We want to bid for a national postal operator's tender: about 2,000 tilt-tray parcel sorting robots a year. They drive on a fenced deck, stop beside a chute and tip the parcel in. The operator's own fitters must be able to repair them on site with hand tools.

Parcels weigh up to 5 kg. A 300 x 200 mm box has to lie flat, and grippy plastic mailers (friction up to 0.7) must still slide off, in under a second. The parcel has to leave at least 40 mm outside the robot's side. Feed belts need the tray floor no higher than 180 mm. Top speed is 2.5 m/s, with 2 m/s² when loaded. The deck has 40 mm code labels every 550 mm, and robots turn on the spot in neighbouring cells, so each must turn within a 500 mm circle. Deck friction is at least 0.6, with dips and steps up to 3 mm and plenty of paper dust and grit. When the deck's stop is pressed, a loaded robot at full speed must halt within 1.5 m, or within 2.2 m if its own electronics have failed. It has to run four hours on a charge and refill in under 10 minutes. The docks give 27 V and 45 A through two sprung contacts, 40 mm apart and 65 mm above the deck, which meet the robot's front. Keep it under 16 kg so one person can lift it off.

We're a sheet-metal and light machining firm, and moulds and castings come from outside. Our tumbler takes nothing much bigger than a dinner plate, and assembly has hand tools and an arbor press, so don't count on heavy pressing.

**Design reasoning**

**What the deck and the parcels ask**

I allow 13.7 kg for the robot, so it weighs 18.7 kg loaded. At 2 m/s² that takes 37 N, and about 41 N with rolling drag. Stopping from 2.5 m/s is harder: the motors' rated 48 N gives 2.6 m/s² and a stop in 1.2 m, so braking sizes the grip. For the tray, 5 kg at 150 mm from the hinge is 7.4 N m, or about 8.5 N m with the tray's own weight.

**Turning inside one cell**

The two driven wheels stand on the body's middle line, 348 mm apart, with a castor in front and one behind. The body is 480 x 400 mm with round corners and sweeps a 483 mm circle. Driven wheels at the rear, say 180 mm back, would leave more room inside, but the nose would then sweep 840 mm.

The label camera looks straight down at the turning centre. That rules out ordinary gear motors in line with the wheels. Two of 130 mm need 260 mm, and only 252 mm lies between the wheel brackets, before the 64 mm camera window. So each wheel holds its own motor: a bought 24 V stator and magnet ring in a turned aluminium drum, under a 100 mm polyurethane tyre. It gives 1.2 N m rated and 3 N m peak, and turns at up to 490 rpm. Acceleration needs 41 N x 0.05 m / 2 = 1.03 N m.

**Keeping the tyres on the deck**

Four wheels on a rigid plate would leave the driven pair hanging over a dip. The castors are therefore rigid, and the driven wheels trail from a cross shaft 120 mm ahead, each under a 34 N spring. The springs act 31 mm behind the axle, so they give 2 x 34 x 151/120 = 86 N at the tyres. The wheels' own weight brings that to about 112 N.

Braking unloads a trailing wheel. At a friction of 0.6 the tyres pass 57 N, and 51 N with the wheels 3 mm down in a dip. Both exceed 48 N. Travel is 3.8 mm each way.

Both brackets are fixed to the one shaft. A parcel leaving the tray's edge tips the body with 49 N x 0.25 m = 12 N m. On independent arms that would move each wheel about 19 mm, far past its stops. Tied together, the wheels resist with up to 112 N x 0.174 m = 19 N m.

**Pouring outside the body**

The robot can turn round at the chute, so tipping to one side is enough. A hinge on top of the cover is simplest, but with its axis 150 mm from the middle line the tray's edge would still end inside the body's side at 75 degrees. I put the hinge inside the body, 75 mm below the tray. The tray then rolls round the shell's shoulder and its edge reaches about 49 mm outside. Two goose-neck arms rise through brush-lined slots in the cover.

The side rim slopes about 29 degrees, so at 75 degrees of tilt it still falls 46 degrees. A friction of 0.7 needs 35.

The left wheel occupies the middle of that side and the battery the front, so both arms stand behind the axle, at 59 and 123 mm. The front arm therefore carries 123/64 = 1.9 times the load. I allow 24 N m on its 12.9 mm square, which is 54 MPa of shear. The hinge shaft is 42CrMo4.

**Driving the tray**

The gear motor, rated 6 N m and 11 peak, would work past its rating at 8.5 N m directly on the hinge. It turns a 26.5 mm crank instead, which pulls a 42 mm lever through a bowed rod. The crank stops 11 degrees from dead centre when level and 21 when tipped.

- Level, the crank feels 0.21 of the hinge's torque: 1.8 N m.
- The worst point is near 15 degrees of tilt, at a ratio of 0.68. By then the load's lever has shrunk from 150 to about 124 mm, and the crank needs 8.5 x 124/150 x 0.68 = 4.8 N m.

The level tray rests on four rubber pads, so there is no brake. Rubber sleeves stop the crank at both ends. A bearing supports the far end of the motor's shaft and slides on with bearing compound, so no pressing force reaches the gears.

**Power in ten minutes**

Six ampere-hours at 45 A take 8 minutes. Common lithium-ion cells, charged at one or two times their capacity an hour, need half an hour or more. The pack is lithium titanate, 320 x 88 x 76 mm and 2.95 kg, laid across the front. Nickel-plated copper plates in a front recess meet the dock. A contactor in the plus lead connects them to the pack.

**How the pieces are made**

- Chassis, cheeks, guard, camera bracket and the battery's cradle and strap are laser-cut 5052 aluminium, bent where needed. The cheeks' seats are reamed after bending, so they line up. The 3 mm chassis, the flat guard, the cradle and the strap are too large for our tumbler, so their edges are deburred by hand.
- Crank, lever and rod are laser-cut S355 with reamed bores.
- Hub drums and their covers, axles, shafts and spacers are turned. Wheel brackets are milled.
- At 2,000 a year the large skins are moulded: tray in ABS, shell and skirt in PC-ABS with 2.5 mm walls. The sides of their openings lean 3 degrees so the mould halves can shut there. Aluminium sleeves in the tray take the screws' clamping force.
- The castors' closed cups are die-cast and keep grit out of the electronics.

Castors, bearings, motors, battery, camera, sensors and connectors are bought.

**Leads, assembly and repair**

No cable crosses the tray's hinge. The wheel motors' leads leave through the hollow axles, and their level runs take up the suspension's travel. Most leads end in keyed plugs.

Nuts, posts and swing frame go on the chassis first, then wheels, camera and the tilt unit, which is built on the bench. Castors, nose, boards and battery follow, then skirt, shell, cover and tray. Reaching the battery means removing the tray, four pads, cover, upper shell and strap: 24 screws besides the pads. That is slow, and it is the price of a closed body; the operator must still say whether it will do, or the shell needs a hatch.

**Check against the brief**

- Payload 5 kg: met for the drive with the parcel centred, at 4.8 of 6 N m; the strength of rod, pins and keys at the motor's peak is still to be worked out. Lying 60 mm to the right it needs about 6.7 N m at the crank, over the motor's rating but within its 11 N m peak. Tray life to be tested.
- 300 x 200 mm box flat: met, with the box lengthwise and centred; its corners then come within a few millimetres of the rim's curve. Crosswise it rides up on that curve, so the operator must confirm that the belts lay it lengthwise.
- Grippy mailers: met by slope; to be tried with real ones.
- Tip under 1 s: to be tested. The crank's 148 degrees take 0.33 s at full speed; I expect half a second with ramps, plus about 0.2 s for a grippy mailer to slide to the edge.
- Release 40 mm outside: met, about 49 mm.
- Tray floor under 180 mm: met, 156.5 mm.
- 2.5 m/s and 2 m/s²: met at 24 V, at 490 rpm and 1.03 of 1.2 N m. A tyre may lose 1.5 mm of diameter, twice what a 3 mm dip leaves of the wheels' 3.8 mm travel. At 480 rpm a tyre worn that far would give only 2.48 m/s. The hub motors are therefore wound 2% faster, which gives 2.53 m/s, and draw 2% more current for the same torque. The pack's lower voltage when nearly empty has yet to be reckoned in, and the winding matched to it.
- 500 mm turning circle: met, 483 mm.
- 40 mm labels: the light's opening shows a circle of about 80 mm on the deck; lens to be tested.
- 3 mm dips and steps: met at nominal sizes for the driven wheels' travel, 3.8 mm, if a tyre is changed once it has lost 1.5 mm of diameter. That leaves nothing for tolerances, which must be added up and the wear limit cut to suit; the small castors' ride over steps at speed is to be tested.
- Stop in 1.5 m: calculated 1.2 m, to be tested.
- Stop in 2.2 m with failed electronics: relays close the motors on resistors; estimated 1.9 m, to be tested. Missed if the controller runs on but ignores the stop: the radio's timer cuts it off only after 1.2 s, or 3 m. It must do so within 0.1 s when no braking follows.
- Four hours: 144 Wh allows 36 W on average; to be tested.
- Refill under 10 minutes: 8 minutes at full current; to be tested.
- Dock contacts: met in position, 40 mm apart and 65 mm up; the dock's contacts must reach about 13 mm into the recess.
- Under 16 kg: estimated 13.7 kg against my own goal of 12; to be weighed.
- Dust and grit: cups, hoods, brushes and sealed bearings; to be tested.
- Hand tools: met for screwed assemblies; missed for safe work under a raised tray. A worn tyre is changed with its drum, and the bearings need a puller.
- Arbor press: not shown; force and reach for the chassis's 53 pressed nuts and standoffs must be worked out, or the plate bought with them fitted.
- 2,000 a year: the processes suit it.

Weak spots remain. The tray's rib at the front boss has no fatigue margin if every parcel weighs 5 kg and lies forward and to the right, so it must be thickened there, and the front square's life at 24 N m on every tip is to be tested. After a power cut a raised tray sinks slowly. Its edge can nip a finger, so the deck's fence is essential. The fence doesn't help a fitter with a hand under the tray, so before release the robot still needs a prop that locks the tray at full tilt, even against the tilt motor. This need is missed, and the model doesn't have the prop. At 75 degrees the crank turns the motor's 11 N m peak into about 60 N m at the hinge, two and a half times what I allow on the front square. Still to be worked out are a metal seat that a fitter can reach with the cover on, the prop's hold on the arms under that load, and where it is kept. Some plugs of the same size can still be swapped, such as those of the two end sensors, or of the camera and range sensor; these need marked leads or sockets that differ.

design.py (build123d, millimetres) builds the pieces and their assembly, and ends with product, the parts list, where each made piece names the folder of its shop programs. Its other words: bodies: what moves as one, the first standing still; joins: how the copies of a body hold; joints: a tree, each at 0 in the pose drawn; lifted: off the floor for this move; stops: copies that meet at the end of a range; loops: pins that close a linkage; rolls: how it runs on the floor; springs: their two ends; cables: drawn only; order: each copy with the way it comes from, and how far; show: about six seconds of the product at work; along: threaded on before the wire is fixed; yearly: how many are made in a year; spec: the ratings, loads, sizes and flows of such a product; drives: what moves each axis; tools: tool points with their payload; tolerances: datums, sizes and fits that matter, by piece. Part 1 of 3:

FILE: design.py
"""Tilt-tray parcel sorting robot. x to its right, y forward, z up; the tray tips to the left."""

import functools
import math

from build123d import *


# Body
BODY_W, BODY_L, END_R, CORNER_R = 400, 480, 245, 90
SKIRT_Z, SEAM_Z, DECK_Z = 15, 76, 135
SHOULDER_R, BILGE_R, SEAM_GAP = 16, 8, 0.3
WALL, DRAFT, PLATE_T, SHEET_T = 2.5, 1.5, 3, 2
INSIDE_R = WALL / 2  # where two moulded walls meet
GATE_WELL_D, GATE_WELL_H, GATE_HOLE_D = 12, 1, 6  # the sprue is sunk below the cover and drilled out
TONGUE_H, TONGUE_T, REBATE_T = 2.5, 1.1, 1.3  # lap at the seam
ARCH_R = 43
GROOVE_R = 7
GROOVES = [(133, 188, 55), (-133, 188, 125), (-133, -188, 235), (133, -188, 305), (189, 60, 0), (189, -60, 0), (-189, 60, 180), (-186, -126, 196)]  # x, y, way it opens
POSTS, POST_D = [(x, y) for x, y, _ in GROOVES], 8
RECESS_W, RECESS_H, RECESS_Z = 80, 38, 73
SHUT_OFF = 3  # lean of an opening's sides, along which the mould's halves shut
COVER_T, COVER_INSET = 3, 21
SLOT_W, SLOT_FROM, SLOT_TO = 11, -160, 38
PAD_D, PAD_H, PAD_STUD = 20, 15, 18
PAD_INSERT_D, PAD_INSERT_L, PAD_BOSS_D = 8, 12.7, 14.6  # hole and length of an M6 heat-set insert, 8.7 over its knurl
COVER_HOLE_D, PAD_HOLE_D = 3.6, 7  # M3 and M6, ISO 273 coarse
PADS = [(x, y) for x in (-60, 60) for y in (-180, 180)]
COVER_SCREWS = [(x, y) for x in (-170, 170) for y in (-86, 86)] + [(x, y) for x in (-96, 96) for y in (-186, 186)]
INSERT_BOSSES = [(COVER_SCREWS, 8.6, 4, 6), (PADS, PAD_BOSS_D, PAD_INSERT_D, 11)]  # places, diameter, hole, length; the holes are drilled in the cover's jig
DECK_WINDOWS = [(-140, -145, 44, -22), (76, -145, 150, -22), (-164, 22, 164, 145)]  # under the cover; the battery's strap stands in the front one
DECK_RIB_X, DECK_RIBS_Y, RIB_T, RIB_H = 60, (-156, -12, 12, 156), 1.5, 7
SKIRT_SCREWS = [(x, y) for x in (-150, 150) for y in (-156, 156)] + [(-112, 0), (112, 0)]

# Tray. Rows of the dish: height, half width, rear, front, end radius, corner radius
TRAY_W, TRAY_L, TRAY_END_R, TRAY_CORNER_R, TRAY_T, RIM_R = 366, 462, 240, 115, 3.5, 1
DISH = [(0, 150, -186, 192, 200, 80), (4.5, 162, -193, 200, 260, 84), (17, 185, -206, 214, 600, 96), (34, 216, -222, 232, 2000, 110), (54, 250, -239, 252, 4000, 120)]
DISH_SPREAD = (1, -1.6, 1.6, -6, 1)  # added to each row for the underside, which keeps the wall even
DISH_BLEND = 20  # between the floor and the rim
TRAY_Z = DECK_Z + COVER_T + PAD_H
ARM_Y, ARM_T = (-59, -123), 8
BRUSH_L, BRUSH_BACK, BRISTLE_L, BRUSH_GAP = 150, 6, 8, ARM_T + 0.4
TRAY_SCREW_X, TRAY_TAP_DEPTH = (-61, 25), 11
TRAY_SCREWS = [(x, y) for y in ARM_Y for x in TRAY_SCREW_X]
TRAY_RIB_T, TRAY_RIB_H, TRAY_RIB_RAMP, TRAY_BOSS_D, RIB_DRAFT = 2.1, 13, 22, 14.4, 0.6
TRAY_SLEEVE_D, TRAY_FLANGE_D, TRAY_FLANGE_T = 10, 12.5, 1.5  # a sleeve in each boss takes the screw's preload
TRAY_SLEEVE_L = TRAY_T + TRAY_RIB_H - TRAY_FLANGE_T
TRAY_RIB_PITCH = (TRAY_SCREW_X[1] - TRAY_SCREW_X[0]) / 6
# Ribs lengthwise under the floor: x, half length; they stand closest where they cross the arms
TRAY_RIBS = {-100: 148, **{TRAY_SCREW_X[0] + k * TRAY_RIB_PITCH: 174 if 1 < k < 8 else 162 for k in range(-1, 9)}, 76: 156, 100: 148}
TRAY_CROSS_RIBS, TRAY_CROSS_SPAN = (ARM_Y[1], *[ARM_Y[0] + 11 * (k - 1.5) for k in range(4)], 5, 69, 123), (-122, 136)  # y, and from x to x

# Tilt linkage, in x and z
HINGE_X, HINGE_Z = -150, 78
TILT, TILT_MAX, TILT_STOP = 67, 75, 76
ARM_NECK, ARM_WIDTH, ARM_REACH, ARM_TOP = 66, 18, 183, TRAY_Z - TRAY_RIB_H - HINGE_Z
ARM_HUB, ARM_LUG, ARM_SLIT, PINCH_Y, PINCH_DEPTH = 14, 19, 1.5, 10.5, 13  # the hub is slit and pinched on the shaft's square
CRANK_X, CRANK_Z = -56, 60
CRANK_L, ROD_L, LEVER_L, LEVER_ANGLE = 26.5, 89.5, 42, -118  # the rod has 0.7 of stroke to spare when level and 1.2 when tipped
FLAG_L, FLAG_W, FLAG_ANGLE = 31, 8, 138
SENSOR_SLOT, SENSOR_LEAD, SENSOR_SET = 8.3, 1, 4  # the flag's edge trips each end sensor 1 degree before its end; a slot sets it by 4 each way
LINK_Y, LINK_T, ROD_T, ROD_W, ROD_BOW = -80, 10, 4, 16, (60, 13)
SHAFT_D, HINGE_D, SQUARE, SQUARE_R, HINGE_CHAMFER = 12, 18, 13, 1.5, 0.25  # the squares' corners are rounded alike on the shaft and in the arms
SQUARE_PLAY = 0.1  # off the hinge shaft's squares; the arms' pinch screws take it up
JOURNAL_L, JOURNAL_SLIP = 8, 0.02  # the gearmotor is ordered with its shaft's end ground to 12 f6, so that the crank's bearing slides on by hand
RUN, PRESS, RING_FIT = 0.04, 0.03, 0.012  # play taken off a shaft; interference of a pin, and of a bearing's ring
WHEEL_FIT = 0.025  # the wheels' outer rings turn under their load, in aluminium that grows away from them as it warms
WHEEL_SEAT, CRANK_SEAT = (28 - WHEEL_FIT) / 2, (24 - RING_FIT) / 2  # radii of the P7 seats for the 6001 bearings and of the M7 seat for the 6901
# Keyed hubs to DIN 6885, by their shaft: key, keyway's floor in the shaft and its top in the hub, hub's radius
KEY_W, KEY_FLOOR, KEY_TOP, HUB_R = {SHAFT_D: 4, HINGE_D: 6}, {SHAFT_D: 3.5, HINGE_D: 5.5}, {SHAFT_D: 7.8, HINGE_D: 11.8}, {SHAFT_D: 13, HINGE_D: 18}
KEY_L = 16
PIN_D, PIN_COLLAR, PIN_JOURNAL, BUSH_SEAT, LEAD_IN = 8, 2, 5.8, 10, 0.5
CLIP_D, CLIP_W = 6, 0.8  # groove for a DIN 6799 clip
CHEEK_Y, CHEEK_FOOT, CHEEK_FROM, CHEEK_TO, CHEEK_TOP = (-73, -109), 25, -140, -22, 114  # outer faces
CHEEK_END, CHEEK_NOSE, GUARD_GAP, GUARD_FOOT, GUARD_TAB = -187.5, -12, 1, 20, 12
GUARD_X, GUARD_Y, GUARD_TOP = (CHEEK_END - GUARD_GAP, CHEEK_NOSE + GUARD_GAP), sum(CHEEK_Y) / 2, CHEEK_TOP + 1  # inside faces
CHEEK_SCREWS = [[(x, y) for x in (-128, -81, -34)] for y in (CHEEK_Y[0] + 17, CHEEK_Y[1] - 17)]
CHEEK_DOWELS = [(x, CHEEK_SCREWS[0][0][1]) for x in (-114, -48)]
SPACERS, SPACER_D, SPACER_L = [(-124, 104), (-32, 104)], 12, CHEEK_Y[0] - CHEEK_Y[1] - 2 * PLATE_T  # their spigots line the cheeks up
SPIGOT_D, SPIGOT_L, WASHER_T = 8, PLATE_T - 0.3, 1
BUFFER_D, BUFFER_REACH, CRANK_END_R = 18, 35, 9
BLOCK_D, BLOCK_T, BLOCK_PILOT, BLOCK_PCD, BLOCK_SEAT = 44, 8.7, 24, 34, HINGE_D + 2
HOUSING_D, HOUSING_T, HOUSING_PILOT, HOUSING_PCD, HOUSING_FLOAT = 55, 6, 30, 46, 1  # it centres itself on the crank's shaft before it is screwed tight
HOUSING_EYE, HOUSING_LIP = 13, 2  # a lip keeps fingers and dirt from the bearing
REDUCER_D, REDUCER_PILOT, REDUCER_PCD, REDUCER_SHAFT_L, GEARMOTOR_L = 52, 32, 44, 40, 130
SHAFT_SPAN = ARM_Y[0] - ARM_Y[1] - ARM_T  # between the hinge shaft's shoulders
SQUARE_L = ARM_T - 0.3
SHAFT_KEY_Z = ARM_Y[0] - ARM_T / 2 - LINK_Y + LINK_T / 2

# Hub motors; z runs outward from the middle of the tyre
TRACK, WHEEL_D, TYRE_W = 348, 100, 36
AXLE_Z = WHEEL_D / 2
DISC_D, DISC_EYE, DISC_T, DISC_PCD = 75, 22, 7, 54
DRUM_D, DRUM_BORE, DRUM_PCD, DRUM_FLOOR, NOSE_D, NOSE_END = 88, 76, 82, 13, 36, 23
LID_T, LID_END, ORING_Z, ORING_W, ORING_GROOVE = 4, -26, -15.8, 2, 73.7
BEARING_Z, BEARING_W = (-24, DRUM_FLOOR), 8  # 6001-2RS C3: 12 x 28 x 8, with clearance to spare for the tight seats
RING_SLIP, END_PLAY = 0.01, 0.2  # the standing inner rings slide on, g6: the outboard one is bonded and the inboard one floats
COLLAR_Z = BEARING_Z[0] + BEARING_W + END_PLAY
STATOR_D, STATOR_BORE, STACK, TEETH, POLES, MAGNET_T = 66, 15, 18, 18, 20, 1.7
HALL_T, HALL_W, HALL_L, HALL_LEG, HALL_LEG_PITCH = 1.5, 4, 3, 0.4, 1.27  # Hall sensors in TO-92S
HALL_R, HALL_SLOTS = 31.4, (210, 270, 330)  # their backs, and the slot mouths in which they face the magnets, 120 electrical degrees apart
AXLE_END, AXLE_BORE, AXLE_BORE_END, AXLE_COLLAR, AXLE_FLATS = -51, 6.5, -11, 17, 10
LEAD_SLOT_Z, LEAD_SLOT_L, LEAD_SLOT_W = -15.5, 12, 4
PHASE_D, PHASE_RISE, HALL_D, HALL_DROP = 3.2, 1.4, 2.4, 1.7  # the two leads, above and below the axle's centre
STATOR_KEY_W, STATOR_KEY_L, STATOR_KEY_FLOOR = 5, 12, 4.5  # DIN 6885, 5 x 5 on a 15 shaft
BRACKET_X, BRACKET_T = 134, 16
FLATS_Z, FLATS_L, FORK_W = BRACKET_X - TRACK / 2, BRACKET_T + 0.2, SHAFT_D + 0.1
DOWEL_D, DOWEL_SEAT, DOWEL_SLIP = 4, 3.98, 4.1

# Chassis and what stands on it
CHASSIS_Z, CHASSIS_INSET = 23, 5.5
BASE_Z = CHASSIS_Z + PLATE_T
WELL_X, WELL_L = 147, 100
HOOD_R, HOOD_Z, HOOD_X, HOOD_T, HOOD_FOOT, HOOD_SLOT, HOOD_DRAFT = 54, AXLE_Z + 3.5, (143, 195.5), 1.5, (153, 61.5), 15, 1
CASTOR_Y, CASTOR_H, CASTOR_WHEEL, CASTOR_TRAIL, CASTOR_HOLES, CASTOR_WELL = 180, 56, 40, 15, 34, 78
CASTOR_TREAD, CASTOR_BEARING_D, CASTOR_SPACER_D = 17, 13, 8.2  # the wheel runs on two 686-2RS, 6 x 13 x 5, between spacers
CUP_H, CUP_TOP, CUP_CORNERS, CUP_FOOT, CUP_SCREWS = CASTOR_H - BASE_Z, 50, (36, 6), (112, 25), (100, 14)  # inside sizes; corner radii at the rim and at the top
CUP_BOSS_D, CUP_BOSS_H = 9, 4
# Both wheel brackets trail from one cross shaft: they rise and fall together, so the body does not roll
PIVOT_Y, PIVOT_Z, PIVOT_T, PIVOT_L, PIVOT_H, PIVOT_SCREWS, PIVOT_DOWELS = 120, 37, 12, 54, 22, 26, 44
BRACKET_Z, BRACKET_FOOT, BRACKET_END, TOWER_L, CROSS_FLAT = PIVOT_Z - SHAFT_D / 2, 16, PIVOT_Y + 12, 38, 3
BRACKET_H, CROSS_SHOULDER, CROSS_JOURNAL = AXLE_Z + AXLE_FLATS / 2 - 0.3 - BRACKET_Z, BRACKET_X - BRACKET_T / 2, 16
PIVOT_X = CROSS_SHOULDER - END_PLAY - 1 - PIVOT_T / 2
CLAMP_SCREW_Y, CLAMP_T, CLAMP_Z, CLAMP_EYE = (-13, 13), 10, AXLE_Z + AXLE_FLATS / 2, 10.5
SWING_DROP, SWING_LIFT = 5, 5  # at the springs; 3.8 each way at the wheels
SPRING_Y, SPRING_D, SPRING_WIRE, SPRING_COILS, SPRING_L, SPRING_FREE = -31, 16, 1.3, 8, 23, 53  # 34 N each: with the wheels' own weight, 112 N on the tyres; more would lift the empty robot's rear castor as it brakes
SPRING_POST_D, SLEEVE_D, SLEEVE_BORE = 16, 13, 8.2
# The pack: two bundles of five cells end to end, each four round one, with a bay between them for protection board, fuse and charge socket
CELL_D, CELL_L, CELL_PITCH, CELL_LINK, PACK_BAY, PACK_WALL = 32, 145, (52, 40), 1.5, 20, 2
BATTERY_L = 2 * (CELL_L + 2 * CELL_LINK + PACK_WALL) + PACK_BAY
BATTERY_W, BATTERY_H = (pitch + CELL_D + 2 * PACK_WALL for pitch in CELL_PITCH)
BATTERY_Y, BATTERY_RISE, CRADLE_H, CRADLE_WINDOW = 104.5, 25, 16, (88, 56)
GLANDS, GLAND_L = {"load": (75, 55, -1), "data": (20, 45, 1)}, 3  # x, height, and rear or front face
CHARGE_Z, CHARGE_MOUTH, CHARGE_DEPTH = 52, 5, 15  # the pack's charge socket
CHARGE_PLUG, CHARGE_POLES = (35, 16, 48), 16  # SB50
STRAP_W, STRAP_FOOT, STRAP_SCREWS, FOAM_T, FOAM_SQUEEZE = 44, 20, (BATTERY_L + 29, 26), 4, 1.3
CAMERA_Z, CAMERA_SPAN, CAMERA_W, CAMERA_FOOT, CAMERA_FEET, CAMERA_HOLES = 100, 72, 40, 19, (22, 98), 22
PORT_D, WINDOW_W, WINDOW_T, WINDOW_HOLES = 60, 64, 2, 54
CONTACTOR_X, CONTACTOR_Y, CONTACTOR_W, CONTACTOR_H, CONTACTOR_HOLES, CONTACTOR_POLES = -100, 168, 30, 46, 44, 16
DOCK_FUSE, HOLDER_SIZE, HOLDER_TAB = (-92, 204), (26, 12, 24), 12  # its screw; the holder, and how far its middle lies behind the screw
NOSE_Y, NOSE_DEPTH, NOSE_SCREW_X, NOSE_SCREW_Z, NOSE_FOOT_Y = 222, 9.5, 52, (50, 86), 207
ANGLE_W, ANGLE_T = 20, PLATE_T
CONTACT_X, CONTACT_Z, CONTACT_W, CONTACT_H, CONTACT_T, CONTACT_HOLES = 20, 65, 32, 18, 4, 14
EYE_Z, EYE_HOLES, EYE_WINDOW, EYE_BODY, BUTTON_X, BUTTON_BOSS_D, BUTTON_BOSS_H = 85, 37, (14, 7), (24, 13), 31, 11.6, 9
NOSE_SCREWS = [(side * NOSE_SCREW_X, z) for side in (1, -1) for z in NOSE_SCREW_Z]
CONTACT_SCREWS = [(side * (CONTACT_X + out * CONTACT_HOLES / 2), CONTACT_Z) for out in (1, -1) for side in (1, -1)]  # the outer two take the lugs
LUG_L, LUG_T, LUG_RISE, BARREL_L = 18, 1.5, 9, 16
SENSE_LUG_T, SENSE_LUG_D, SENSE_LUG_RISE = 0.8, 5, 2.7
BRIDGE_D, BRIDGE_T = 10.5, 3
BOARD_T, BOARD_R, STANDOFF_L, BOARD_RISE = 1.6, 3, 12, 45  # main board and tilt driver stand high, over the castors
# Boards: place, turn, size, spacing of the four screws
BOARDS = {
    "Main board": ((0, CASTOR_Y, BASE_Z + BOARD_RISE), 0, (124, 58), (115, 34)),
    "Power board": ((73, -3, CHASSIS_Z + STANDOFF_L), 0, (76, 100), (67, 91)),
    "Wheel driver": ((99, -98, CHASSIS_Z + STANDOFF_L), 0, (150, 84), (141, 75)),
    "Tilt driver": ((0, -182, BASE_Z + BOARD_RISE), 180, (104, 84), (95, 75)),
}
# Sockets: kind, ways, x, y, turn. The bus has 4 ways, the 5 V sensors 5 and the 12 V end sensors 3, so that none fits another's socket
SOCKETS = {
    "Main board": {"J1": ("Signal", 8, 56, 0, 90), "J2": ("Signal", 4, -56, 0, 90), "J3": ("Signal", 5, -38, -22, 0), "J4": ("Signal", 4, 20, -14, 0),
                   "J5": ("Signal", 5, 18, 16, 0), "J6": ("Signal", 2, -31, 21, 0)},
    "Power board": {"J1": ("Heavy", 2, 2, 24, 0), "J2": ("Heavy", 2, 19, -40, 0), "J3": ("Power", 2, -8, -41, 0), "J4": ("Signal", 8, -33, -12, 90),
                    "J5": ("Signal", 2, -33, 8, 90), "J6": ("Signal", 4, -33, 25, 90)},
    "Wheel driver": {"J1": ("Heavy", 2, 0, 35, 0), "J2": ("Signal", 4, 0, -37, 0), "J11": ("Power", 3, -45, 35, 180), "J12": ("Signal", 8, -45, -37, 0),
                     "J21": ("Power", 3, 45, 35, 180), "J22": ("Signal", 8, 45, -37, 0)},
    "Tilt driver": {"J1": ("Power", 2, 23, 35, 0), "J2": ("Signal", 4, 23, -37, 0), "J3": ("Signal", 4, 23, -29, 0), "J4": ("Signal", 3, 45, 18, 90),
                    "J5": ("Signal", 3, 45, -2, 90), "J11": ("Power", 3, -22, 35, 180), "J12": ("Signal", 8, -22, -37, 0)},
}
SOCKET_SIZES = {"Signal": (2.5, 4.9, 5.8, 7, 10), "Power": (5.08, 7, 8.6, 12, 22), "Heavy": (7.2, 8.4, 8.3, 16, 24)}  # pitch, ends, depth, height, height with the plug
SCREW_PLUG_DEEP = 15  # an MSTB 2.5 HC plug overhangs its header on the latch side; the phase plugs turn that side away from the wheel hood
MAIN_FUSE = (17, 38)  # on the power board, under the front window of the deck

# Threads: pitch, depth of a blind one, clearance hole, countersink, hole for a clinch nut
PITCH = {3: 0.5, 4: 0.7, 5: 0.8, 6: 1.0}
TAP_DEPTH = {3: 8, 4: 10, 5: 11}
CLEAR = {3: 3.4, 4: 4.5, 5: 5.5, 6: 6.6}
SINK = {3: 6.8, 4: 9}
CLINCH = {3: 4.2, 4: 5.4, 5: 6.4}
UP, DOWN = (Align.CENTER, Align.CENTER, Align.MIN), (Align.CENTER, Align.CENTER, Align.MAX)


def polar(r, angle, x=0, y=0):
    return x + r * math.cos(math.radians(angle)), y + r * math.sin(math.radians(angle))


def circle_of(d, count, start=0, x=0, y=0):
    return [polar(d / 2, start + k * 360 / count, x, y) for k in range(count)]


def four(wide, long, x=0, y=0):
    return [(x + i * wide / 2, y + j * long / 2) for i in (-1, 1) for j in (-1, 1)]


def heading(a, b):
    return math.degrees(math.atan2(b[1] - a[1], b[0] - a[0]))


def corner_angle(a, b, opposite):
    """The angle between two sides of a triangle."""
    return math.degrees(math.acos((a**2 + b**2 - opposite**2) / (2 * a * b)))


def linkage(tilt):
    """Lever pin, crank pin and the crank's angle at this tilt of the tray."""
    lever_pin = polar(LEVER_L, LEVER_ANGLE + tilt, HINGE_X, HINGE_Z)
    span = math.dist(lever_pin, (CRANK_X, CRANK_Z))
    angle = heading((CRANK_X, CRANK_Z), lever_pin) % 360 - corner_angle(span, CRANK_L, ROD_L)
    return lever_pin, polar(CRANK_L, angle, CRANK_X, CRANK_Z), angle


LEVER_PIN, CRANK_PIN, CRANK_ANGLE = linkage(TILT)
FLAG_EDGE = math.degrees(math.asin(FLAG_W / 2 / FLAG_L))
SENSOR_ANGLES = FLAG_ANGLE - FLAG_EDGE + SENSOR_LEAD, FLAG_ANGLE + FLAG_EDGE + TILT_MAX - SENSOR_LEAD
END_SENSORS = [polar(FLAG_L, angle, HINGE_X, HINGE_Z) for angle in SENSOR_ANGLES]
BLOCK_SCREWS = circle_of(BLOCK_PCD, 3, 90, HINGE_X, HINGE_Z)
HOUSING_HOLES = circle_of(HOUSING_PCD, 4, 45)
HOUSING_SCREWS = [(CRANK_X + x, CRANK_Z + z) for x, z in HOUSING_HOLES]
REDUCER_SCREWS = circle_of(REDUCER_PCD, 4, 45, CRANK_X, CRANK_Z)
BUFFERS = [polar(BUFFER_REACH, linkage(tilt)[2] + way * corner_angle(CRANK_L, BUFFER_REACH, CRANK_END_R + BUFFER_D / 2), CRANK_X, CRANK_Z) for tilt, way in ((TILT_STOP, -1), (0, 1))]
PIVOT_FEET, BRACKET_DOWELS = (four(2 * PIVOT_X, spacing, 0, PIVOT_Y) for spacing in (PIVOT_SCREWS, PIVOT_DOWELS))
HALL_SEATS = [Rot(0, 0, angle) * Pos(HALL_R, 0, -STACK / 2) for angle in HALL_SLOTS]
SPRINGS = [(side * BRACKET_X, SPRING_Y) for side in (-1, 1)]
STRAP_FEET = four(*STRAP_SCREWS, 0, BATTERY_Y)
ANGLE_FEET = [(side * NOSE_SCREW_X, NOSE_FOOT_Y) for side in (-1, 1)]
GUARD_FEET = circle_of(18, 2, 90, GUARD_X[1] + 14, GUARD_Y)
# Front castor bracket, camera bracket, contactor, linkage guard, rear castor bracket, wheel hoods and dock fuse
DECK_FEET = [*four(*CUP_SCREWS, 0, CASTOR_Y), *four(*CAMERA_FEET), *circle_of(CONTACTOR_HOLES, 2, 0, CONTACTOR_X, CONTACTOR_Y), *GUARD_FEET,
             *four(*CUP_SCREWS, 0, -CASTOR_Y), *four(2 * HOOD_FOOT[0], 2 * HOOD_FOOT[1]), DOCK_FUSE]
BOARD_SCREWS = [(x, y, at[2]) for at, _, _, holes in BOARDS.values() for x, y in four(*holes, *at[:2])]
LOW_FEET, HIGH_FEET = ([(x, y) for x, y, z in BOARD_SCREWS if (z > CASTOR_H) == high] for high in (False, True))


def plan(half, rear, front, end_r, corner_r):
    """An outline with straight sides, bowed ends and round corners."""
    turn = math.asin((half - corner_r) / (end_r - corner_r))
    with BuildSketch() as outline:
        with BuildLine():
            flank = []
            for way, tip in ((1, front), (-1, rear)):
                x, y = end_r * math.sin(turn), tip - way * end_r * (1 - math.cos(turn))
                flank.append(y - way * corner_r * math.cos(turn))
                ThreePointArc((x, y), (0, tip), (-x, y))
                for side in (1, -1):
                    RadiusArc((side * x, y), (side * half, flank[-1]), side * way * corner_r)
            for side in (1, -1):
                Line((side * half, flank[0]), (side * half, flank[1]))
        make_face()
    return outline.sketch


def body_plan(inset):
    return plan(BODY_W / 2 - inset, inset - BODY_L / 2, BODY_L / 2 - inset, END_R - inset, CORNER_R - inset)


def rounded(corners):
    """A polygon; a third number at a corner is its radius."""
    with BuildSketch() as outline:
        with BuildLine():
            Polyline(*[corner[:2] for corner in corners], close=True)
        make_face()
        for x, y, radius in (corner for corner in corners if len(corner) == 3):
            fillet(outline.vertices().sort_by_distance((x, y, 0))[0], radius)
    return outline.sketch


def half_section(*corners):
    """The section of a turned piece, from (radius, z) corners."""
    return Plane.XZ * rounded(corners)


def hat(span, height, foot, t):
    """The section of a top-hat bracket: span and height inside, bend radius t."""
    half = span / 2
    outside = [(half + foot, t), (half + t, t, t), (half + t, height + t, 2 * t)]
    inside = [(half, height, t), (half, 0, 2 * t), (half + foot, 0)]
    return rounded([*inside, *outside, *[(-x, *rest) for x, *rest in reversed(inside + outside)]])


def angle_section(foot, height, t):
    """The section of a bent angle with its heel at the origin."""
    return rounded([(0, 0, 2 * t), (foot, 0), (foot, t), (t, t, t), (t, height), (0, height)])


def channel_section(inside, height, t):
    half = inside / 2
    return rounded([(-half - t, 0, 2 * t), (half + t, 0, 2 * t), (half + t, height), (half, height), (half, t, t), (-half, t, t), (-half, height), (-half - t, height)])


def arch(r, centre, floor, lean):
    """A round top about (0, centre) on two legs that lean outward down to the floor."""
    x, y = polar(r, lean, 0, centre)
    foot = x + (y - floor) * math.tan(math.radians(lean))
    with BuildSketch() as outline:
        with BuildLine():
            ThreePointArc((x, y), (0, centre + r), (-x, y))
            Polyline((-x, y), (-foot, floor), (foot, floor), (x, y))
        make_face()
    return outline.sketch


def drilled_depth(d, depth):
    """How deep the tap drill's full diameter goes under a thread of this depth."""
    return depth + 3 * PITCH[d]


def tapped_hole(d, depth=None):
    """A blind tapped hole, down from z = 0."""
    depth = depth or TAP_DEPTH[d]
    core, floor = (d - PITCH[d]) / 2, -drilled_depth(d, depth)
    with BuildPart(mode=Mode.PRIVATE) as hole:
        revolve(half_section((0, 0), (0, floor - 0.6 * core), (core, floor), (core, -depth), (d / 2, -depth), (d / 2, 0)), Axis.Z)
    return hole.part


# ---- Skin


@functools.cache
def dish(lift, spread=(0, 0, 0, 0, 0)):
    """The solid above one face of the tray."""
    with BuildPart(mode=Mode.PRIVATE) as form:
        loft([Pos(0, 0, z + lift) * plan(*map(sum, zip(row, spread))) for z, *row in DISH])
        fillet(form.faces().sort_by(Axis.Z)[0].edges(), DISH_BLEND + TRAY_T - lift)
    return form.part


def tray_outline(grow):
    return plan(TRAY_W / 2 + grow, -TRAY_L / 2 - grow, TRAY_L / 2 + grow, TRAY_END_R + grow, TRAY_CORNER_R + grow)


def tray_rib(long):
    """A rib along x that hangs from z = 0 and runs out at both ends."""
    half, flank = long / 2, TRAY_RIB_T / 2
    tip = flank - TRAY_RIB_H * math.tan(math.radians(RIB_DRAFT))
    with BuildPart(mode=Mode.PRIVATE) as rib:
        extrude(Plane.YZ * rounded([(flank, 0), (-flank, 0), (-tip, -TRAY_RIB_H), (tip, -TRAY_RIB_H)]), amount=half, both=True)
        extrude(Plane.XZ * rounded([(half, 0), (-half, 0), (TRAY_RIB_RAMP - half, -TRAY_RIB_H), (half - TRAY_RIB_RAMP, -TRAY_RIB_H)]), amount=TRAY_RIB_T, both=True, mode=Mode.INTERSECT)
    return rib.part


def make_tray():
    with BuildPart() as tray:
        extrude(Pos(0, 0, -1) * tray_outline(0.7), amount=DISH[-1][0], taper=DRAFT)
        add(dish(TRAY_T), mode=Mode.SUBTRACT)
        fillet([edge for edge in tray.edges().filter_by(GeomType.BSPLINE) if not tray_outline(-2).face().is_inside((edge.center().X, edge.center().Y))], RIM_R)
        add(dish(0, DISH_SPREAD), mode=Mode.INTERSECT)
        add([Location((x, 0, 0), 90) * tray_rib(2 * half) for x, half in TRAY_RIBS.items()])
        add([Pos(sum(TRAY_CROSS_SPAN) / 2, y) * tray_rib(TRAY_CROSS_SPAN[1] - TRAY_CROSS_SPAN[0]) for y in TRAY_CROSS_RIBS])
        with BuildSketch():  # bosses that stand on the arms
            with Locations(*TRAY_SCREWS):
                Circle(TRAY_BOSS_D / 2)
        extrude(amount=-TRAY_RIB_H, taper=RIB_DRAFT)
        with Locations(*[(x, y, TRAY_T) for x, y in TRAY_SCREWS]):
            CounterBoreHole(TRAY_SLEEVE_D / 2, TRAY_FLANGE_D / 2 + 0.15, TRAY_FLANGE_T)
    return tray.part


def make_tray_sleeve():
    """The screw clamps it to the arm, metal on metal; its flange holds the tray down."""
    r, foot = TRAY_SLEEVE_D / 2 + PRESS, -TRAY_FLANGE_T - TRAY_SLEEVE_L
    with BuildPart() as sleeve:
        revolve(half_section((0, 0), (0, foot), (r - LEAD_IN, foot), (r, foot + LEAD_IN), (r, -TRAY_FLANGE_T), (TRAY_FLANGE_D / 2, -TRAY_FLANGE_T), (TRAY_FLANGE_D / 2, 0)), Axis.Z)
        CounterSinkHole(CLEAR[4] / 2, SINK[4] / 2, counter_sink_angle=90)
    return sleeve.part


def make_top_cover():
    with BuildPart() as cover:
        with BuildSketch():
            add(body_plan(COVER_INSET))
            with Locations(*[((SLOT_FROM + SLOT_TO) / 2, y) for y in ARM_Y]):
                RectangleRounded(SLOT_TO - SLOT_FROM, SLOT_W, 3, mode=Mode.SUBTRACT)
            with Locations(*PADS):
                Circle(PAD_HOLE_D / 2, mode=Mode.SUBTRACT)
        extrude(amount=COVER_T)
        with Locations(*[(x, y, COVER_T) for x, y in COVER_SCREWS]):
            CounterSinkHole(COVER_HOLE_D / 2, SINK[3] / 2, counter_sink_angle=90)
    return cover.part


def make_slot_brush():
    """One of two strip brushes under each slot of the cover; their tips close up to the arm's flanks."""
    beside = (Align.CENTER, Align.MIN, Align.MAX)
    with BuildPart() as brush:
        with Locations((0, BRUSH_GAP / 2 + BRISTLE_L)):
            Box(BRUSH_L, BRUSH_BACK, 1.5, align=beside)
        with Locations((0, BRUSH_GAP / 2, -0.5)):
            with GridLocations(5, 0, BRUSH_L // 5, 1):
                Box(4.5, BRISTLE_L, 0.5, align=beside)
    return brush.part


@functools.cache
def upper_form(inset):
    """The upper shell as a solid, with its screw grooves; with an inset, the room in it."""
    with BuildPart(mode=Mode.PRIVATE) as groove:
        with BuildSketch(Plane.XY.offset(SEAM_Z + WALL - 2 * inset)):
            with Locations((15, 0)):
                SlotCenterToCenter(30, 2 * (GROOVE_R + inset))
        extrude(amount=DECK_Z - SEAM_Z + 5, taper=-1)
        fillet(groove.edges().group_by(Axis.Z)[0], INSIDE_R)
    with BuildPart(mode=Mode.PRIVATE) as form:
        extrude(Pos(0, 0, SEAM_Z) * body_plan(inset), amount=DECK_Z - SEAM_Z - inset, taper=DRAFT)
        fillet(form.edges().group_by(Axis.Z)[-1], SHOULDER_R - inset)
        with Locations(*[Location((x, y, 0), way) for x, y, way in GROOVES]):
            add(groove.part, mode=Mode.SUBTRACT)
        if inset:
            fillet(form.edges(Select.NEW).filter_by_position(Axis.Z, SEAM_Z + 1, DECK_Z), INSIDE_R)
        with Locations((0, 0, DECK_Z - inset)):  # the gate's well
            floor = (GATE_WELL_D + inset) / 2
            Cone(floor, floor + 3 * GATE_WELL_H, GATE_WELL_H, align=DOWN, mode=Mode.SUBTRACT)
    return form.part


@functools.cache
def skirt_form(inset):
    """The lower skirt as a solid, with its screw cups; with an inset, the room in it."""
    rim = SEAM_Z - SEAM_GAP
    with BuildPart(mode=Mode.PRIVATE) as form:
        extrude(Location((0, 0, rim), (180, 0, 0)) * body_plan(inset), amount=rim - SKIRT_Z - inset, taper=DRAFT)
        fillet(form.edges().group_by(Axis.Z)[0], BILGE_R - inset)
        with Locations(*[(x, y, SKIRT_Z + inset) for x, y in SKIRT_SCREWS]):
            Cone(6 + inset, 5.5 + inset, CHASSIS_Z - SKIRT_Z - WALL, align=UP, mode=Mode.SUBTRACT)
        feet, crowns = form.edges(Select.LAST).filter_by(GeomType.CIRCLE).group_by(Axis.Z)
        fillet(feet + crowns if inset else crowns, INSIDE_R)
    return form.part


@functools.cache
def wheel_arches():
    with BuildPart(mode=Mode.PRIVATE) as arches:
        for side in (1, -1):
            extrude(Plane.YZ.offset(side * WELL_X) * arch(ARCH_R, AXLE_Z, 0, SHUT_OFF), amount=60, dir=(side, 0, 0))
    return arches.part


@functools.cache
def front_recess():
    """The opening at the front; it is widest at the seam, for draft."""
    half, low, high = RECESS_W / 2, RECESS_Z - RECESS_H / 2, RECESS_Z + RECESS_H / 2
    sill, head = (half - abs(z - SEAM_Z) * math.tan(math.radians(SHUT_OFF)) for z in (low, high))
    opening = rounded([(-sill, low, 3), (sill, low, 3), (half, SEAM_Z), (head, high, 3), (-head, high, 3), (-half, SEAM_Z)])
    with BuildPart(mode=Mode.PRIVATE) as recess:
        extrude(Plane.XZ.offset(-BODY_L / 2 - 5) * opening, amount=20)
    return recess.part


def make_upper_shell():
    ceiling = Plane((0, 0, DECK_Z - WALL), x_dir=(1, 0, 0), z_dir=(0, 0, -1))
    with BuildPart() as shell:
        add(upper_form(0))
        add(upper_form(WALL), mode=Mode.SUBTRACT)
        with BuildSketch(Plane.XY.offset(DECK_Z)):  # service windows and the arms' ways
            for x0, y0, x1, y1 in DECK_WINDOWS:
                with Locations(((x0 + x1) / 2, (y0 + y1) / 2)):
                    RectangleRounded(x1 - x0, y1 - y0, 12)
            with Locations(*[(HINGE_X, y) for y in ARM_Y]):
                RectangleRounded(44, SLOT_W + 6, 4)
        extrude(amount=-WALL, mode=Mode.SUBTRACT)
        with BuildSketch(ceiling):  # ribs
            with Locations(*[(0, y) for y in DECK_RIBS_Y]):
                Rectangle(300, RIB_T)
        extrude(amount=RIB_H, taper=1)
        with BuildSketch(ceiling):
            for start, end in ((PADS[0][1], DECK_RIBS_Y[2]), (DECK_RIBS_Y[3], PADS[1][1])):
                with Locations((DECK_RIB_X, -(start + end) / 2)):
                    Rectangle(RIB_T, end - start)
        extrude(amount=RIB_H, taper=1)
        for places, boss, hole, long in INSERT_BOSSES:  # bosses for heat-set inserts
            with Locations(*[(x, y, DECK_Z - WALL) for x, y in places]):
                Cone(boss / 2 - 0.2, boss / 2, long, align=DOWN)
                Cylinder(hole / 2, 2 * long, mode=Mode.SUBTRACT)
        with BuildSketch(Plane.XY.offset(SEAM_Z)):
            add(body_plan(WALL - REBATE_T))
            with Locations(*POSTS):
                Circle(18, mode=Mode.SUBTRACT)
        extrude(amount=TONGUE_H, mode=Mode.SUBTRACT)
        with Locations(*[(x, y, SEAM_Z) for x, y in POSTS]):
            Cylinder(CLEAR[4] / 2, WALL, align=UP, mode=Mode.SUBTRACT)
        Hole(GATE_HOLE_D / 2)
        add([wheel_arches(), front_recess()], mode=Mode.SUBTRACT)
    return shell.part


def make_lower_skirt():
    rim = SEAM_Z - SEAM_GAP
    with BuildPart() as skirt:
        add(skirt_form(0))
        add(skirt_form(WALL), mode=Mode.SUBTRACT)
        with BuildSketch(Plane.XY.offset(rim)):
            add(body_plan(WALL - TONGUE_T))
            add(body_plan(WALL), mode=Mode.SUBTRACT)
            with Locations(*POSTS):
                Circle(18.5, mode=Mode.SUBTRACT)
            Rectangle(BODY_W, 2 * POSTS[4][1], mode=Mode.SUBTRACT)
            with Locations((0, BODY_L / 2)):
                Rectangle(RECESS_W + 6, 30, mode=Mode.SUBTRACT)
        extrude(amount=TONGUE_H)
        with Locations((0, CASTOR_Y, SKIRT_Z), (0, -CASTOR_Y, SKIRT_Z)):  # collars carry the castors' wells up to the chassis
            well, collar = CASTOR_WELL / 2 + 1, CHASSIS_Z - SKIRT_Z - SEAM_GAP
            Cone(well + WALL, well + WALL - 0.2, collar, align=UP)
            fillet(skirt.edges(Select.NEW), INSIDE_R)
            Cone(well, well + 0.2, collar, align=UP, mode=Mode.SUBTRACT)
        with Locations((0, 0, SKIRT_Z)):  # camera port
            Cylinder(PORT_D / 2 + 5, WALL, align=UP, mode=Mode.SUBTRACT)
        with Locations(*[(x, y, CHASSIS_Z) for x, y in SKIRT_SCREWS]):
            Cylinder(CLEAR[4] / 2, WALL, align=DOWN, mode=Mode.SUBTRACT)
        with BuildSketch(Plane.XY.offset(SKIRT_Z + WALL)):  # floor ribs
            with GridLocations(0, 140, 1, 2):
                Rectangle(320, RIB_T)
        extrude(amount=4, taper=1)
        add([wheel_arches(), front_recess()], mode=Mode.SUBTRACT)
    return skirt.part


# ---- Chassis


def make_chassis_plate():
    holes = [(CLEAR[4], POSTS), (CLEAR[5], PIVOT_FEET + sum(CHEEK_SCREWS, [])), (CLEAR[6], SPRINGS), (DOWEL_SLIP, BRACKET_DOWELS), (DOWEL_SEAT, CHEEK_DOWELS),
             (CLINCH[4], DECK_FEET + STRAP_FEET + ANGLE_FEET + SKIRT_SCREWS), (CLINCH[3], four(WINDOW_HOLES, WINDOW_HOLES) + LOW_FEET + HIGH_FEET),
             (CASTOR_WELL, [(0, CASTOR_Y), (0, -CASTOR_Y)]), (PORT_D, [(0, 0)])]
    with BuildPart() as plate:
        with BuildSketch():
            add(body_plan(CHASSIS_INSET))
            with GridLocations(2 * WELL_X + 80, 0, 2, 1):
                RectangleRounded(80, WELL_L, 5, mode=Mode.SUBTRACT)
            with Locations((GUARD_X[0] - SHEET_T / 2, GUARD_Y)):
                Rectangle(SHEET_T + 1, GUARD_TAB + 0.6, mode=Mode.SUBTRACT)
            for d, places in holes:
                with Locations(*places):
                    Circle(d / 2, mode=Mode.SUBTRACT)
        extrude(amount=PLATE_T)
    return plate.part


def make_shell_post():
    long = SEAM_Z - BASE_Z
    with BuildPart() as post:
        Cylinder(POST_D / 2, long, align=UP)
        chamfer(post.edges().filter_by(GeomType.CIRCLE), 0.4)
        with Locations(Pos(0, 0, long), Rot(180, 0, 0)):
            add(tapped_hole(4), mode=Mode.SUBTRACT)
    return post.part


# ---- Wheel drives


def make_wheel_bracket():
    """A trailing arm: a fork for the axle at its rear, a groove for the cross shaft's flat at its front."""
    floor, half, seat = AXLE_Z - AXLE_FLATS / 2 - BRACKET_Z, FORK_W / 2, SHAFT_D / 2 + CROSS_FLAT
    tine = [(TOWER_L / 2, BRACKET_H), (half + LEAD_IN, BRACKET_H), (half, BRACKET_H - LEAD_IN), (half, floor)]
    groove = [(SHAFT_D / 2, seat), (SHAFT_D / 2, LEAD_IN), (SHAFT_D / 2 + LEAD_IN, 0)]
    outline = [(-TOWER_L / 2, 0), *[(PIVOT_Y - y, z) for y, z in reversed(groove)], *[(PIVOT_Y + y, z) for y, z in groove], (BRACKET_END, 0), (BRACKET_END, BRACKET_FOOT),
               (TOWER_L / 2, BRACKET_FOOT), *tine, *[(-y, z) for y, z in reversed(tine)]]
    with BuildPart() as bracket:
        extrude(Plane.YZ * rounded(outline), amount=BRACKET_T / 2, both=True)
        with Locations(*[(0, y) for y in CLAMP_SCREW_Y]):
            Hole(2.5)  # M5
        with Locations((0, PIVOT_Y)):
            Hole(CLEAR[5] / 2)
    return bracket.part


def make_axle_clamp():
    """Its tail is the seat of the wheel's spring, and moves between the two stops."""
    front, rear = TOWER_L / 2 + 2, SPRING_Y - SPRING_D / 2 - 2
    with BuildPart() as clamp:
        with BuildSketch():
            with Locations((0, (front + rear) / 2)):
                RectangleRounded(BRACKET_T, front - rear, 3)
            with Locations(*[(0, y) for y in CLAMP_SCREW_Y]):
                Circle(CLEAR[5] / 2, mode=Mode.SUBTRACT)
            with Locations((0, SPRING_Y)):
                Circle(CLAMP_EYE / 2, mode=Mode.SUBTRACT)
        extrude(amount=CLAMP_T)
    return clamp.part


def make_cross_shaft():
    r, journal, end, neck = SHAFT_D / 2, (SHAFT_D - RUN) / 2, CROSS_SHOULDER + BRACKET_T, CROSS_SHOULDER - CROSS_JOURNAL
    half = [(r, neck - 1), (journal, neck), (journal, end - LEAD_IN), (journal - LEAD_IN, end), (0, end)]
    with BuildPart() as shaft:
        revolve(half_section(*half, *[(x, -z) for x, z in reversed(half)]), Axis.Z)
        with Locations(*[Location((CROSS_FLAT, 0, side * BRACKET_X), (0, 90, 0)) for side in (-1, 1)]):
            Box(BRACKET_T, SHAFT_D, r, align=UP, mode=Mode.SUBTRACT)
            Hole(2.5)  # M5
    return shaft.part


def make_pivot_block():
    with BuildPart() as block:
        Box(PIVOT_T, PIVOT_L, PIVOT_H, align=UP)
        with Locations(Location((PIVOT_T / 2, 0, PIVOT_Z - BASE_Z), (0, 90, 0))):
            CounterSinkHole(SHAFT_D / 2 + 1, SHAFT_D / 2 + 1 + LEAD_IN, counter_sink_angle=90)  # seat for a 12 x 14 flanged bush
        with GridLocations(0, PIVOT_SCREWS, 1, 2):
            Hole(2.5)  # M5
        with GridLocations(0, PIVOT_DOWELS, 1, 2):
            Hole(DOWEL_SEAT / 2)
    return block.part


def make_pivot_bush():
    return flanged_bush(SHAFT_D, 12, 20)


def make_spring_post():
    with BuildPart() as post:
        Cylinder(SPRING_POST_D / 2, CLAMP_Z - SWING_DROP - BASE_Z, align=UP)
        chamfer(post.edges().filter_by(GeomType.CIRCLE), LEAD_IN)
        Hole(3)  # M6
    return post.part


def make_spring_sleeve():
    """Seats and guides the spring; its end is the wheel's upper stop."""
    r, end = SLEEVE_D / 2, SWING_LIFT - SPRING_L
    with BuildPart() as sleeve:
        revolve(half_section((SLEEVE_BORE / 2, end), (r - 0.3, end), (r, end + 0.3), (r, 0), (8.5, 0), (8.5, 2), (SLEEVE_BORE / 2, 2)), Axis.Z)
    return sleeve.part


def make_wheel_spring():
    return tube(SPRING_D, SPRING_D - 2 * SPRING_WIRE, SPRING_L)


def hood_form(inset):
    """The right wheel's hood as a solid; with an inset, the room in it, which is open toward the shell."""
    (inner, outer), top = (x + inset for x in HOOD_X), HOOD_Z + HOOD_R + 1
    lean = (top - BASE_Z) * math.tan(math.radians(HOOD_DRAFT))
    with BuildPart(mode=Mode.PRIVATE) as form:
        extrude(Plane.YZ * arch(HOOD_R - inset, HOOD_Z, BASE_Z, SHUT_OFF), amount=BODY_W / 2, dir=(1, 0, 0))
        extrude(Plane.XZ * rounded([(inner, BASE_Z), (outer, BASE_Z), (outer - lean, top), (inner + lean, top)]), amount=2 * HOOD_R, both=True, mode=Mode.INTERSECT)
        fillet(form.faces().sort_by(Axis.X)[0].edges().sort_by(Axis.Z)[1:], INSIDE_R + HOOD_T - inset)
    return form.part


def axle_slot():
    with BuildPart(mode=Mode.PRIVATE) as slot:
        extrude(Plane.YZ.offset(HOOD_X[0]) * arch(HOOD_SLOT / 2, AXLE_Z + SWING_LIFT, BASE_Z, SHUT_OFF), amount=3 * HOOD_T, both=True)
    return slot.part


def make_wheel_hood():
    """Keeps what the tyre throws up from the boards."""
    x, y = HOOD_FOOT
    with BuildPart() as hood:
        add(hood_form(0))
        with BuildSketch(Plane.XY.offset(BASE_Z)):
            with Locations((x, 0)):
                RectangleRounded(14, 2 * y + 13, 4)
            with Locations((x, y), (x, -y)):
                Circle(CLEAR[4] / 2, mode=Mode.SUBTRACT)
        extrude(amount=SHEET_T)
        fillet(hood.edges(Select.NEW).group_by(Axis.Z)[-1], INSIDE_R)
        add([hood_form(HOOD_T), axle_slot()], mode=Mode.SUBTRACT)
    return hood.part


def make_wheel_axle():
    r, loose, seat, tip = (SHAFT_D - RING_SLIP) / 2, SHAFT_D / 2 - 0.05, (STATOR_BORE + PRESS) / 2, BEARING_Z[1] + BEARING_W
    with BuildPart() as axle:
        revolve(half_section((AXLE_BORE / 2, AXLE_END), (loose - 0.5, AXLE_END), (loose, AXLE_END + 0.5), (loose, LID_END), (r, LID_END + 1), (r, COLLAR_Z),
                             (AXLE_COLLAR / 2, COLLAR_Z), (AXLE_COLLAR / 2, -STACK / 2), (seat, -STACK / 2), (seat, BEARING_Z[1] - 1), (seat - 0.4, BEARING_Z[1]),
                             (r, BEARING_Z[1]), (r, tip - 0.5), (r - 0.5, tip), (0, tip), (0, AXLE_BORE_END + 0.3 * AXLE_BORE), (AXLE_BORE / 2, AXLE_BORE_END)), Axis.Z)
        with Locations((0, AXLE_FLATS / 2 + 2, FLATS_Z), (0, -AXLE_FLATS / 2 - 2, FLATS_Z)):
            Box(SHAFT_D, 4, FLATS_L, mode=Mode.SUBTRACT)
        with BuildSketch(Plane.XZ):  # the phases leave upward, the sensor lead downward
            with Locations((0, LEAD_SLOT_Z)):
                SlotOverall(LEAD_SLOT_L, LEAD_SLOT_W, rotation=90)
        extrude(amount=AXLE_COLLAR, both=True, mode=Mode.SUBTRACT)
        with BuildSketch(Plane.XZ.offset(-STATOR_KEY_FLOOR)):
            SlotOverall(STATOR_KEY_L, STATOR_KEY_W, rotation=90)
        extrude(amount=-STATOR_KEY_W, mode=Mode.SUBTRACT)
    return axle.part


def make_hub_drum():
    half, bore, lip = TYRE_W / 2, DRUM_BORE / 2, BEARING_Z[1] + BEARING_W
    with BuildPart() as drum:
        revolve(half_section((bore + 0.4, -half), (DRUM_D / 2, -half), (DRUM_D / 2, half), (NOSE_D / 2 - 0.05, half), (NOSE_D / 2 - 0.05, NOSE_END - 0.5), (NOSE_D / 2 - 0.55, NOSE_END),
                             (12, NOSE_END), (12, lip), (WHEEL_SEAT, lip), (WHEEL_SEAT, DRUM_FLOOR + 0.5), (14.5, DRUM_FLOOR), (bore - 2, DRUM_FLOOR), (bore - 2, STACK / 2 + 1),
                             (bore, STACK / 2 + 1), (bore, 1 - half)), Axis.Z)
        with Locations(*[Location((x, y, -half), (180, 0, 0)) for x, y in circle_of(DRUM_PCD, 6)]):
            add(tapped_hole(3), mode=Mode.SUBTRACT)
        with Locations(*circle_of(DISC_PCD, 3, 90)):
            Hole(1.5)  # M3
    return drum.part

def make_hub_cover():
    face, spigot, back = -TYRE_W / 2, (DRUM_BORE - RUN) / 2, -TYRE_W / 2 - LID_T
    with BuildPart() as cover:
        revolve(half_section((12, LID_END), (NOSE_D / 2 - 0.5, LID_END), (NOSE_D / 2, LID_END + 0.5), (NOSE_D / 2, back), (DRUM_D / 2, back), (DRUM_D / 2, face), (spigot, face),
                             (spigot, ORING_Z - ORING_W / 2), (ORING_GROOVE / 2, ORING_Z - ORING_W / 2), (ORING_GROOVE / 2, ORING_Z + ORING_W / 2), (spigot, ORING_Z + ORING_W / 2), (spigot, face + 4.2), (spigot - 0.3, face + 4.8),
                             (34, face + 4.8), (34, face + 2), (23, face + 2), (23, face + 1), (14.5, face + 1), (WHEEL_SEAT, face + 0.5), (WHEEL_SEAT, BEARING_Z[0]), (12, BEARING_Z[0])), Axis.Z)
        with Locations(*circle_of(DRUM_PCD, 6)):
            Hole(CLEAR[3] / 2)
    return cover.part


def make_hub_disc():
    nose = NOSE_END - TYRE_W / 2 + 0.2
    with BuildPart() as disc:
        revolve(half_section((NOSE_D / 2 + 0.5, 0), (DISC_D / 2, 0), (DISC_D / 2, DISC_T - 1.5), (DISC_D / 2 - 1.5, DISC_T), (DISC_EYE / 2 + 0.8, DISC_T), (DISC_EYE / 2, DISC_T - 0.8),
                             (DISC_EYE / 2, nose), (NOSE_D / 2, nose), (NOSE_D / 2, 0.5)), Axis.Z)
        with Locations(*[(x, y, DISC_T) for x, y in circle_of(DISC_PCD, 3, 90)]):
            CounterSinkHole(CLEAR[3] / 2, SINK[3] / 2, counter_sink_angle=90)
    return disc.part


def make_tyre():
    with BuildPart() as tyre:
        revolve(half_section((DRUM_D / 2, -TYRE_W / 2), (WHEEL_D / 2 - 0.3, -TYRE_W / 2, 3), (WHEEL_D / 2, 0), (WHEEL_D / 2 - 0.3, TYRE_W / 2, 3), (DRUM_D / 2, TYRE_W / 2)), Axis.Z)
    return tyre.part


def make_stator_stack():
    with BuildPart() as stack:
        with BuildSketch():
            Circle(STATOR_D / 2)
            Circle(STATOR_D / 2 - 2, mode=Mode.SUBTRACT)
            with PolarLocations(STATOR_D / 2 - 1, TEETH, 180 / TEETH):
                Rectangle(4, 2, mode=Mode.SUBTRACT)
            with PolarLocations(24.5, TEETH):
                Rectangle(15, 4)
            Circle(18)
            Circle(STATOR_BORE / 2, mode=Mode.SUBTRACT)
            Rectangle(STATOR_KEY_W, 9.8, align=(Align.CENTER, Align.MIN), mode=Mode.SUBTRACT)
        extrude(amount=STACK / 2, both=True)
        with Locations(*HALL_SEATS):
            Box(4, HALL_W + 0.1, HALL_L, align=UP, mode=Mode.SUBTRACT)
    return stack.part


def make_stator_windings():
    with BuildPart() as coil:
        extrude(rounded([(19, -3.1), (30.5, -5), (30.5, 5), (19, 3.1)]), amount=STACK / 2 + 3, both=True)
        fillet([edge for edge in coil.edges() if 20 < edge.center().X < 30], 2)
        Box(STATOR_D, 4, STACK, mode=Mode.SUBTRACT)
    with BuildPart() as windings:
        with PolarLocations(0, TEETH):
            add(coil.part)
    return windings.part


def make_stator_sensors():
    """Half-ring board on the windings, with three Hall sensors on their legs and the encoder's reader."""
    with BuildPart() as sensors:
        with BuildSketch(Plane.XY.offset(-STACK / 2 - 3)):
            Circle(32)
            Circle(16, mode=Mode.SUBTRACT)
            Rectangle(STATOR_D, STATOR_D, align=(Align.CENTER, Align.MIN), mode=Mode.SUBTRACT)
        extrude(amount=-1.6)
        with Locations(*HALL_SEATS):
            Box(HALL_T, HALL_W, HALL_L, align=(Align.MIN, Align.CENTER, Align.MIN))
            with GridLocations(0, HALL_LEG_PITCH, 1, 3):
                Box(HALL_LEG, HALL_LEG, 3, align=(Align.MIN, Align.CENTER, Align.MAX))
        with Locations((0, -20, -STACK / 2 - 4.6)):
            Box(5, 4.4, 1.3, align=DOWN)
    return sensors.part


def make_magnet_ring():
    with BuildPart() as ring:
        with BuildSketch():
            Circle(DRUM_BORE / 2 - 0.04)
            Circle(STATOR_D / 2 + 0.5, mode=Mode.SUBTRACT)
            with PolarLocations(STATOR_D / 2 + 0.5, POLES):
                Rectangle(2 * MAGNET_T, 1.2, mode=Mode.SUBTRACT)
        extrude(amount=STACK / 2 + 1, both=True)
    return ring.part


def tube(outside, bore, long):
    with BuildPart() as ring:
        Cylinder(outside / 2, long, align=UP)
        Hole(bore / 2)
    return ring.part


def make_encoder_ring():
    return tube(45.9, 34, 1.5)


def make_hub_seal():
    with BuildPart() as seal:
        Torus(37.25, 0.75)
    return seal.part


def make_lead_seal():
    """Seals the axle's mouth and holds the leads off its edge."""
    with BuildPart() as seal:
        Cylinder(AXLE_BORE / 2 - 0.02, 8, align=UP)
        for d, y in ((PHASE_D, PHASE_RISE), (HALL_D, -HALL_DROP)):
            with Locations((0, y)):
                Hole(d / 2)
    return seal.part


def make_wheel_bearing_inner():
    return tube(17.1, 12, BEARING_W)


def make_wheel_bearing_outer():
    return tube(28, 17.5, BEARING_W)


def parallel_key(wide, long):
    with BuildPart() as key:
        with BuildSketch():
            SlotOverall(long, wide)
        extrude(amount=wide)
    return key.part


def make_stator_key():
    return parallel_key(STATOR_KEY_W, STATOR_KEY_L)


# ---- Tilt unit


def make_tray_arm():
    """A goose neck: out from the hinge, up through the cover and along under the tray's ribs."""
    top, knee = ARM_TOP, ARM_NECK + ARM_WIDTH
    with BuildPart() as arm:
        with BuildSketch():
            add(rounded([(-ARM_HUB, -ARM_HUB, 8), (ARM_HUB, -ARM_HUB, 20), (knee, 5, 16), (knee, top - 20, 8), (ARM_REACH, top - 16, 6), (ARM_REACH, top, 1), (ARM_NECK, top, 6),
                         (ARM_NECK, ARM_LUG, 6), (-ARM_HUB, ARM_LUG, 2)]))
            RectangleRounded(SQUARE, SQUARE, SQUARE_R, mode=Mode.SUBTRACT)
            Rectangle(ARM_SLIT, ARM_LUG, align=(Align.CENTER, Align.MIN), mode=Mode.SUBTRACT)
        extrude(amount=ARM_T)
        with Locations(*[Location((x - HINGE_X, top, ARM_T / 2), (-90, 0, 0)) for x in TRAY_SCREW_X]):
            add(tapped_hole(4, TRAY_TAP_DEPTH), mode=Mode.SUBTRACT)
        with Locations(Location((0, PINCH_Y, ARM_T / 2), (0, -90, 0))):
            Cylinder(CLEAR[4] / 2, ARM_HUB, align=UP, mode=Mode.SUBTRACT)
            add(tapped_hole(4, PINCH_DEPTH), mode=Mode.SUBTRACT)
    return arm.part


def cheek(rear, holes, foot_holes=(), slots=()):
    """A side of the tilt frame: its outer face on y = 0, its foot turned outward."""
    way, sill = -1 if rear else 1, BASE_Z + 9
    outline = [(CHEEK_FROM, BASE_Z), (CHEEK_TO, BASE_Z), (CHEEK_TO, sill, 2), (CHEEK_NOSE, sill, 3), (CHEEK_NOSE, CHEEK_TOP, 10),
               (CHEEK_END, CHEEK_TOP, 10), (CHEEK_END, sill, 3), (CHEEK_FROM, sill, 2)]
    with BuildPart() as side:
        extrude(Plane((0, -way * PLATE_T, BASE_Z), (0, way, 0), (way, 0, 0)) * angle_section(CHEEK_FOOT + PLATE_T, CHEEK_TOP - BASE_Z, PLATE_T), amount=BODY_W / 2, both=True)
        extrude(Plane.XZ * rounded(outline), amount=2 * CHEEK_FOOT, both=True, mode=Mode.INTERSECT)
        with BuildSketch(Plane.XZ):
            for d, places in [(BLOCK_PILOT, [(HINGE_X, HINGE_Z)]), (SPIGOT_D, SPACERS), (SPIGOT_D + 0.4, BUFFERS), (CLEAR[4], BLOCK_SCREWS), *holes]:
                with Locations(*places):
                    Circle(d / 2)
            for at, angle in slots:
                with Locations(at):
                    SlotCenterToCenter(2 * FLAG_L * math.radians(SENSOR_SET), SENSOR_SLOT, rotation=angle + 90)
        extrude(amount=PLATE_T, both=True, mode=Mode.SUBTRACT)
        for d, places in [(CLINCH[5], CHEEK_SCREWS[rear]), *foot_holes]:
            with Locations(*[(x, y - CHEEK_Y[rear], BASE_Z) for x, y in places]):
                Cylinder(d / 2, PLATE_T, align=UP, mode=Mode.SUBTRACT)
    return side.part


def make_front_cheek():
    return cheek(False, [(REDUCER_PILOT + 0.2, [(CRANK_X, CRANK_Z)]), (CLEAR[5], REDUCER_SCREWS)], [(DOWEL_SLIP, CHEEK_DOWELS)])


def make_rear_cheek():
    return cheek(True, [(HOUSING_PILOT + HOUSING_FLOAT, [(CRANK_X, CRANK_Z)]), (CLINCH[4], HOUSING_SCREWS)], slots=zip(END_SENSORS, SENSOR_ANGLES))


def make_linkage_guard():
    """Closes the gap between the cheeks against fingers and cables. One leg has a foot, the other a tab that stands in the chassis."""
    (left, right), top, t = GUARD_X, GUARD_TOP, SHEET_T
    toe = right + t + GUARD_FOOT
    section = rounded([(left, BASE_Z), (left, top, t), (right, top, t), (right, BASE_Z, 2 * t), (toe, BASE_Z), (toe, BASE_Z + t), (right + t, BASE_Z + t, t),
                       (right + t, top + t, 2 * t), (left - t, top + t, 2 * t), (left - t, BASE_Z)])
    with BuildPart() as guard:
        extrude(Plane.XZ * section, amount=CHEEK_Y[0] - GUARD_Y, both=True)
        with Locations((left - t / 2, 0, BASE_Z)):
            Box(t, GUARD_TAB, PLATE_T, align=DOWN)
        with Locations(*[(x, y - GUARD_Y, BASE_Z) for x, y in GUARD_FEET]):
            Hole(CLEAR[4] / 2)
    return guard.part


def make_hinge_block():  # seat for an 18 x 20 flanged bush
    r, pilot, seat = BLOCK_D / 2, (BLOCK_PILOT - RUN) / 2, BLOCK_SEAT / 2
    with BuildPart() as block:
        revolve(half_section((seat, -PLATE_T), (pilot - 0.5, -PLATE_T), (pilot, 0.5 - PLATE_T), (pilot, 0), (r, 0), (r, BLOCK_T - 0.5), (r - 0.5, BLOCK_T),
                             (seat + LEAD_IN, BLOCK_T), (seat, BLOCK_T - LEAD_IN)), Axis.Z)
        with Locations(*circle_of(BLOCK_PCD, 3, 90)):
            Hole(2)  # M4
    return block.part


def make_bearing_housing():  # seat for a 6901 bearing, 24 x 6
    r, pilot, eye = HOUSING_D / 2, HOUSING_PILOT / 2, HOUSING_EYE / 2
    with BuildPart() as housing:
        revolve(half_section((12.5, -PLATE_T), (pilot - 0.5, -PLATE_T), (pilot, 0.5 - PLATE_T), (pilot, 0), (r, 0), (r, HOUSING_T - 0.5), (r - 0.5, HOUSING_T), (eye, HOUSING_T),
                             (eye, HOUSING_T - HOUSING_LIP), (10, HOUSING_T - HOUSING_LIP), (10, 6 - PLATE_T), (CRANK_SEAT, 6 - PLATE_T), (CRANK_SEAT, 0.5 - PLATE_T)), Axis.Z)
        with Locations(*HOUSING_HOLES):
            Hole((4 + HOUSING_FLOAT) / 2)
    return housing.part
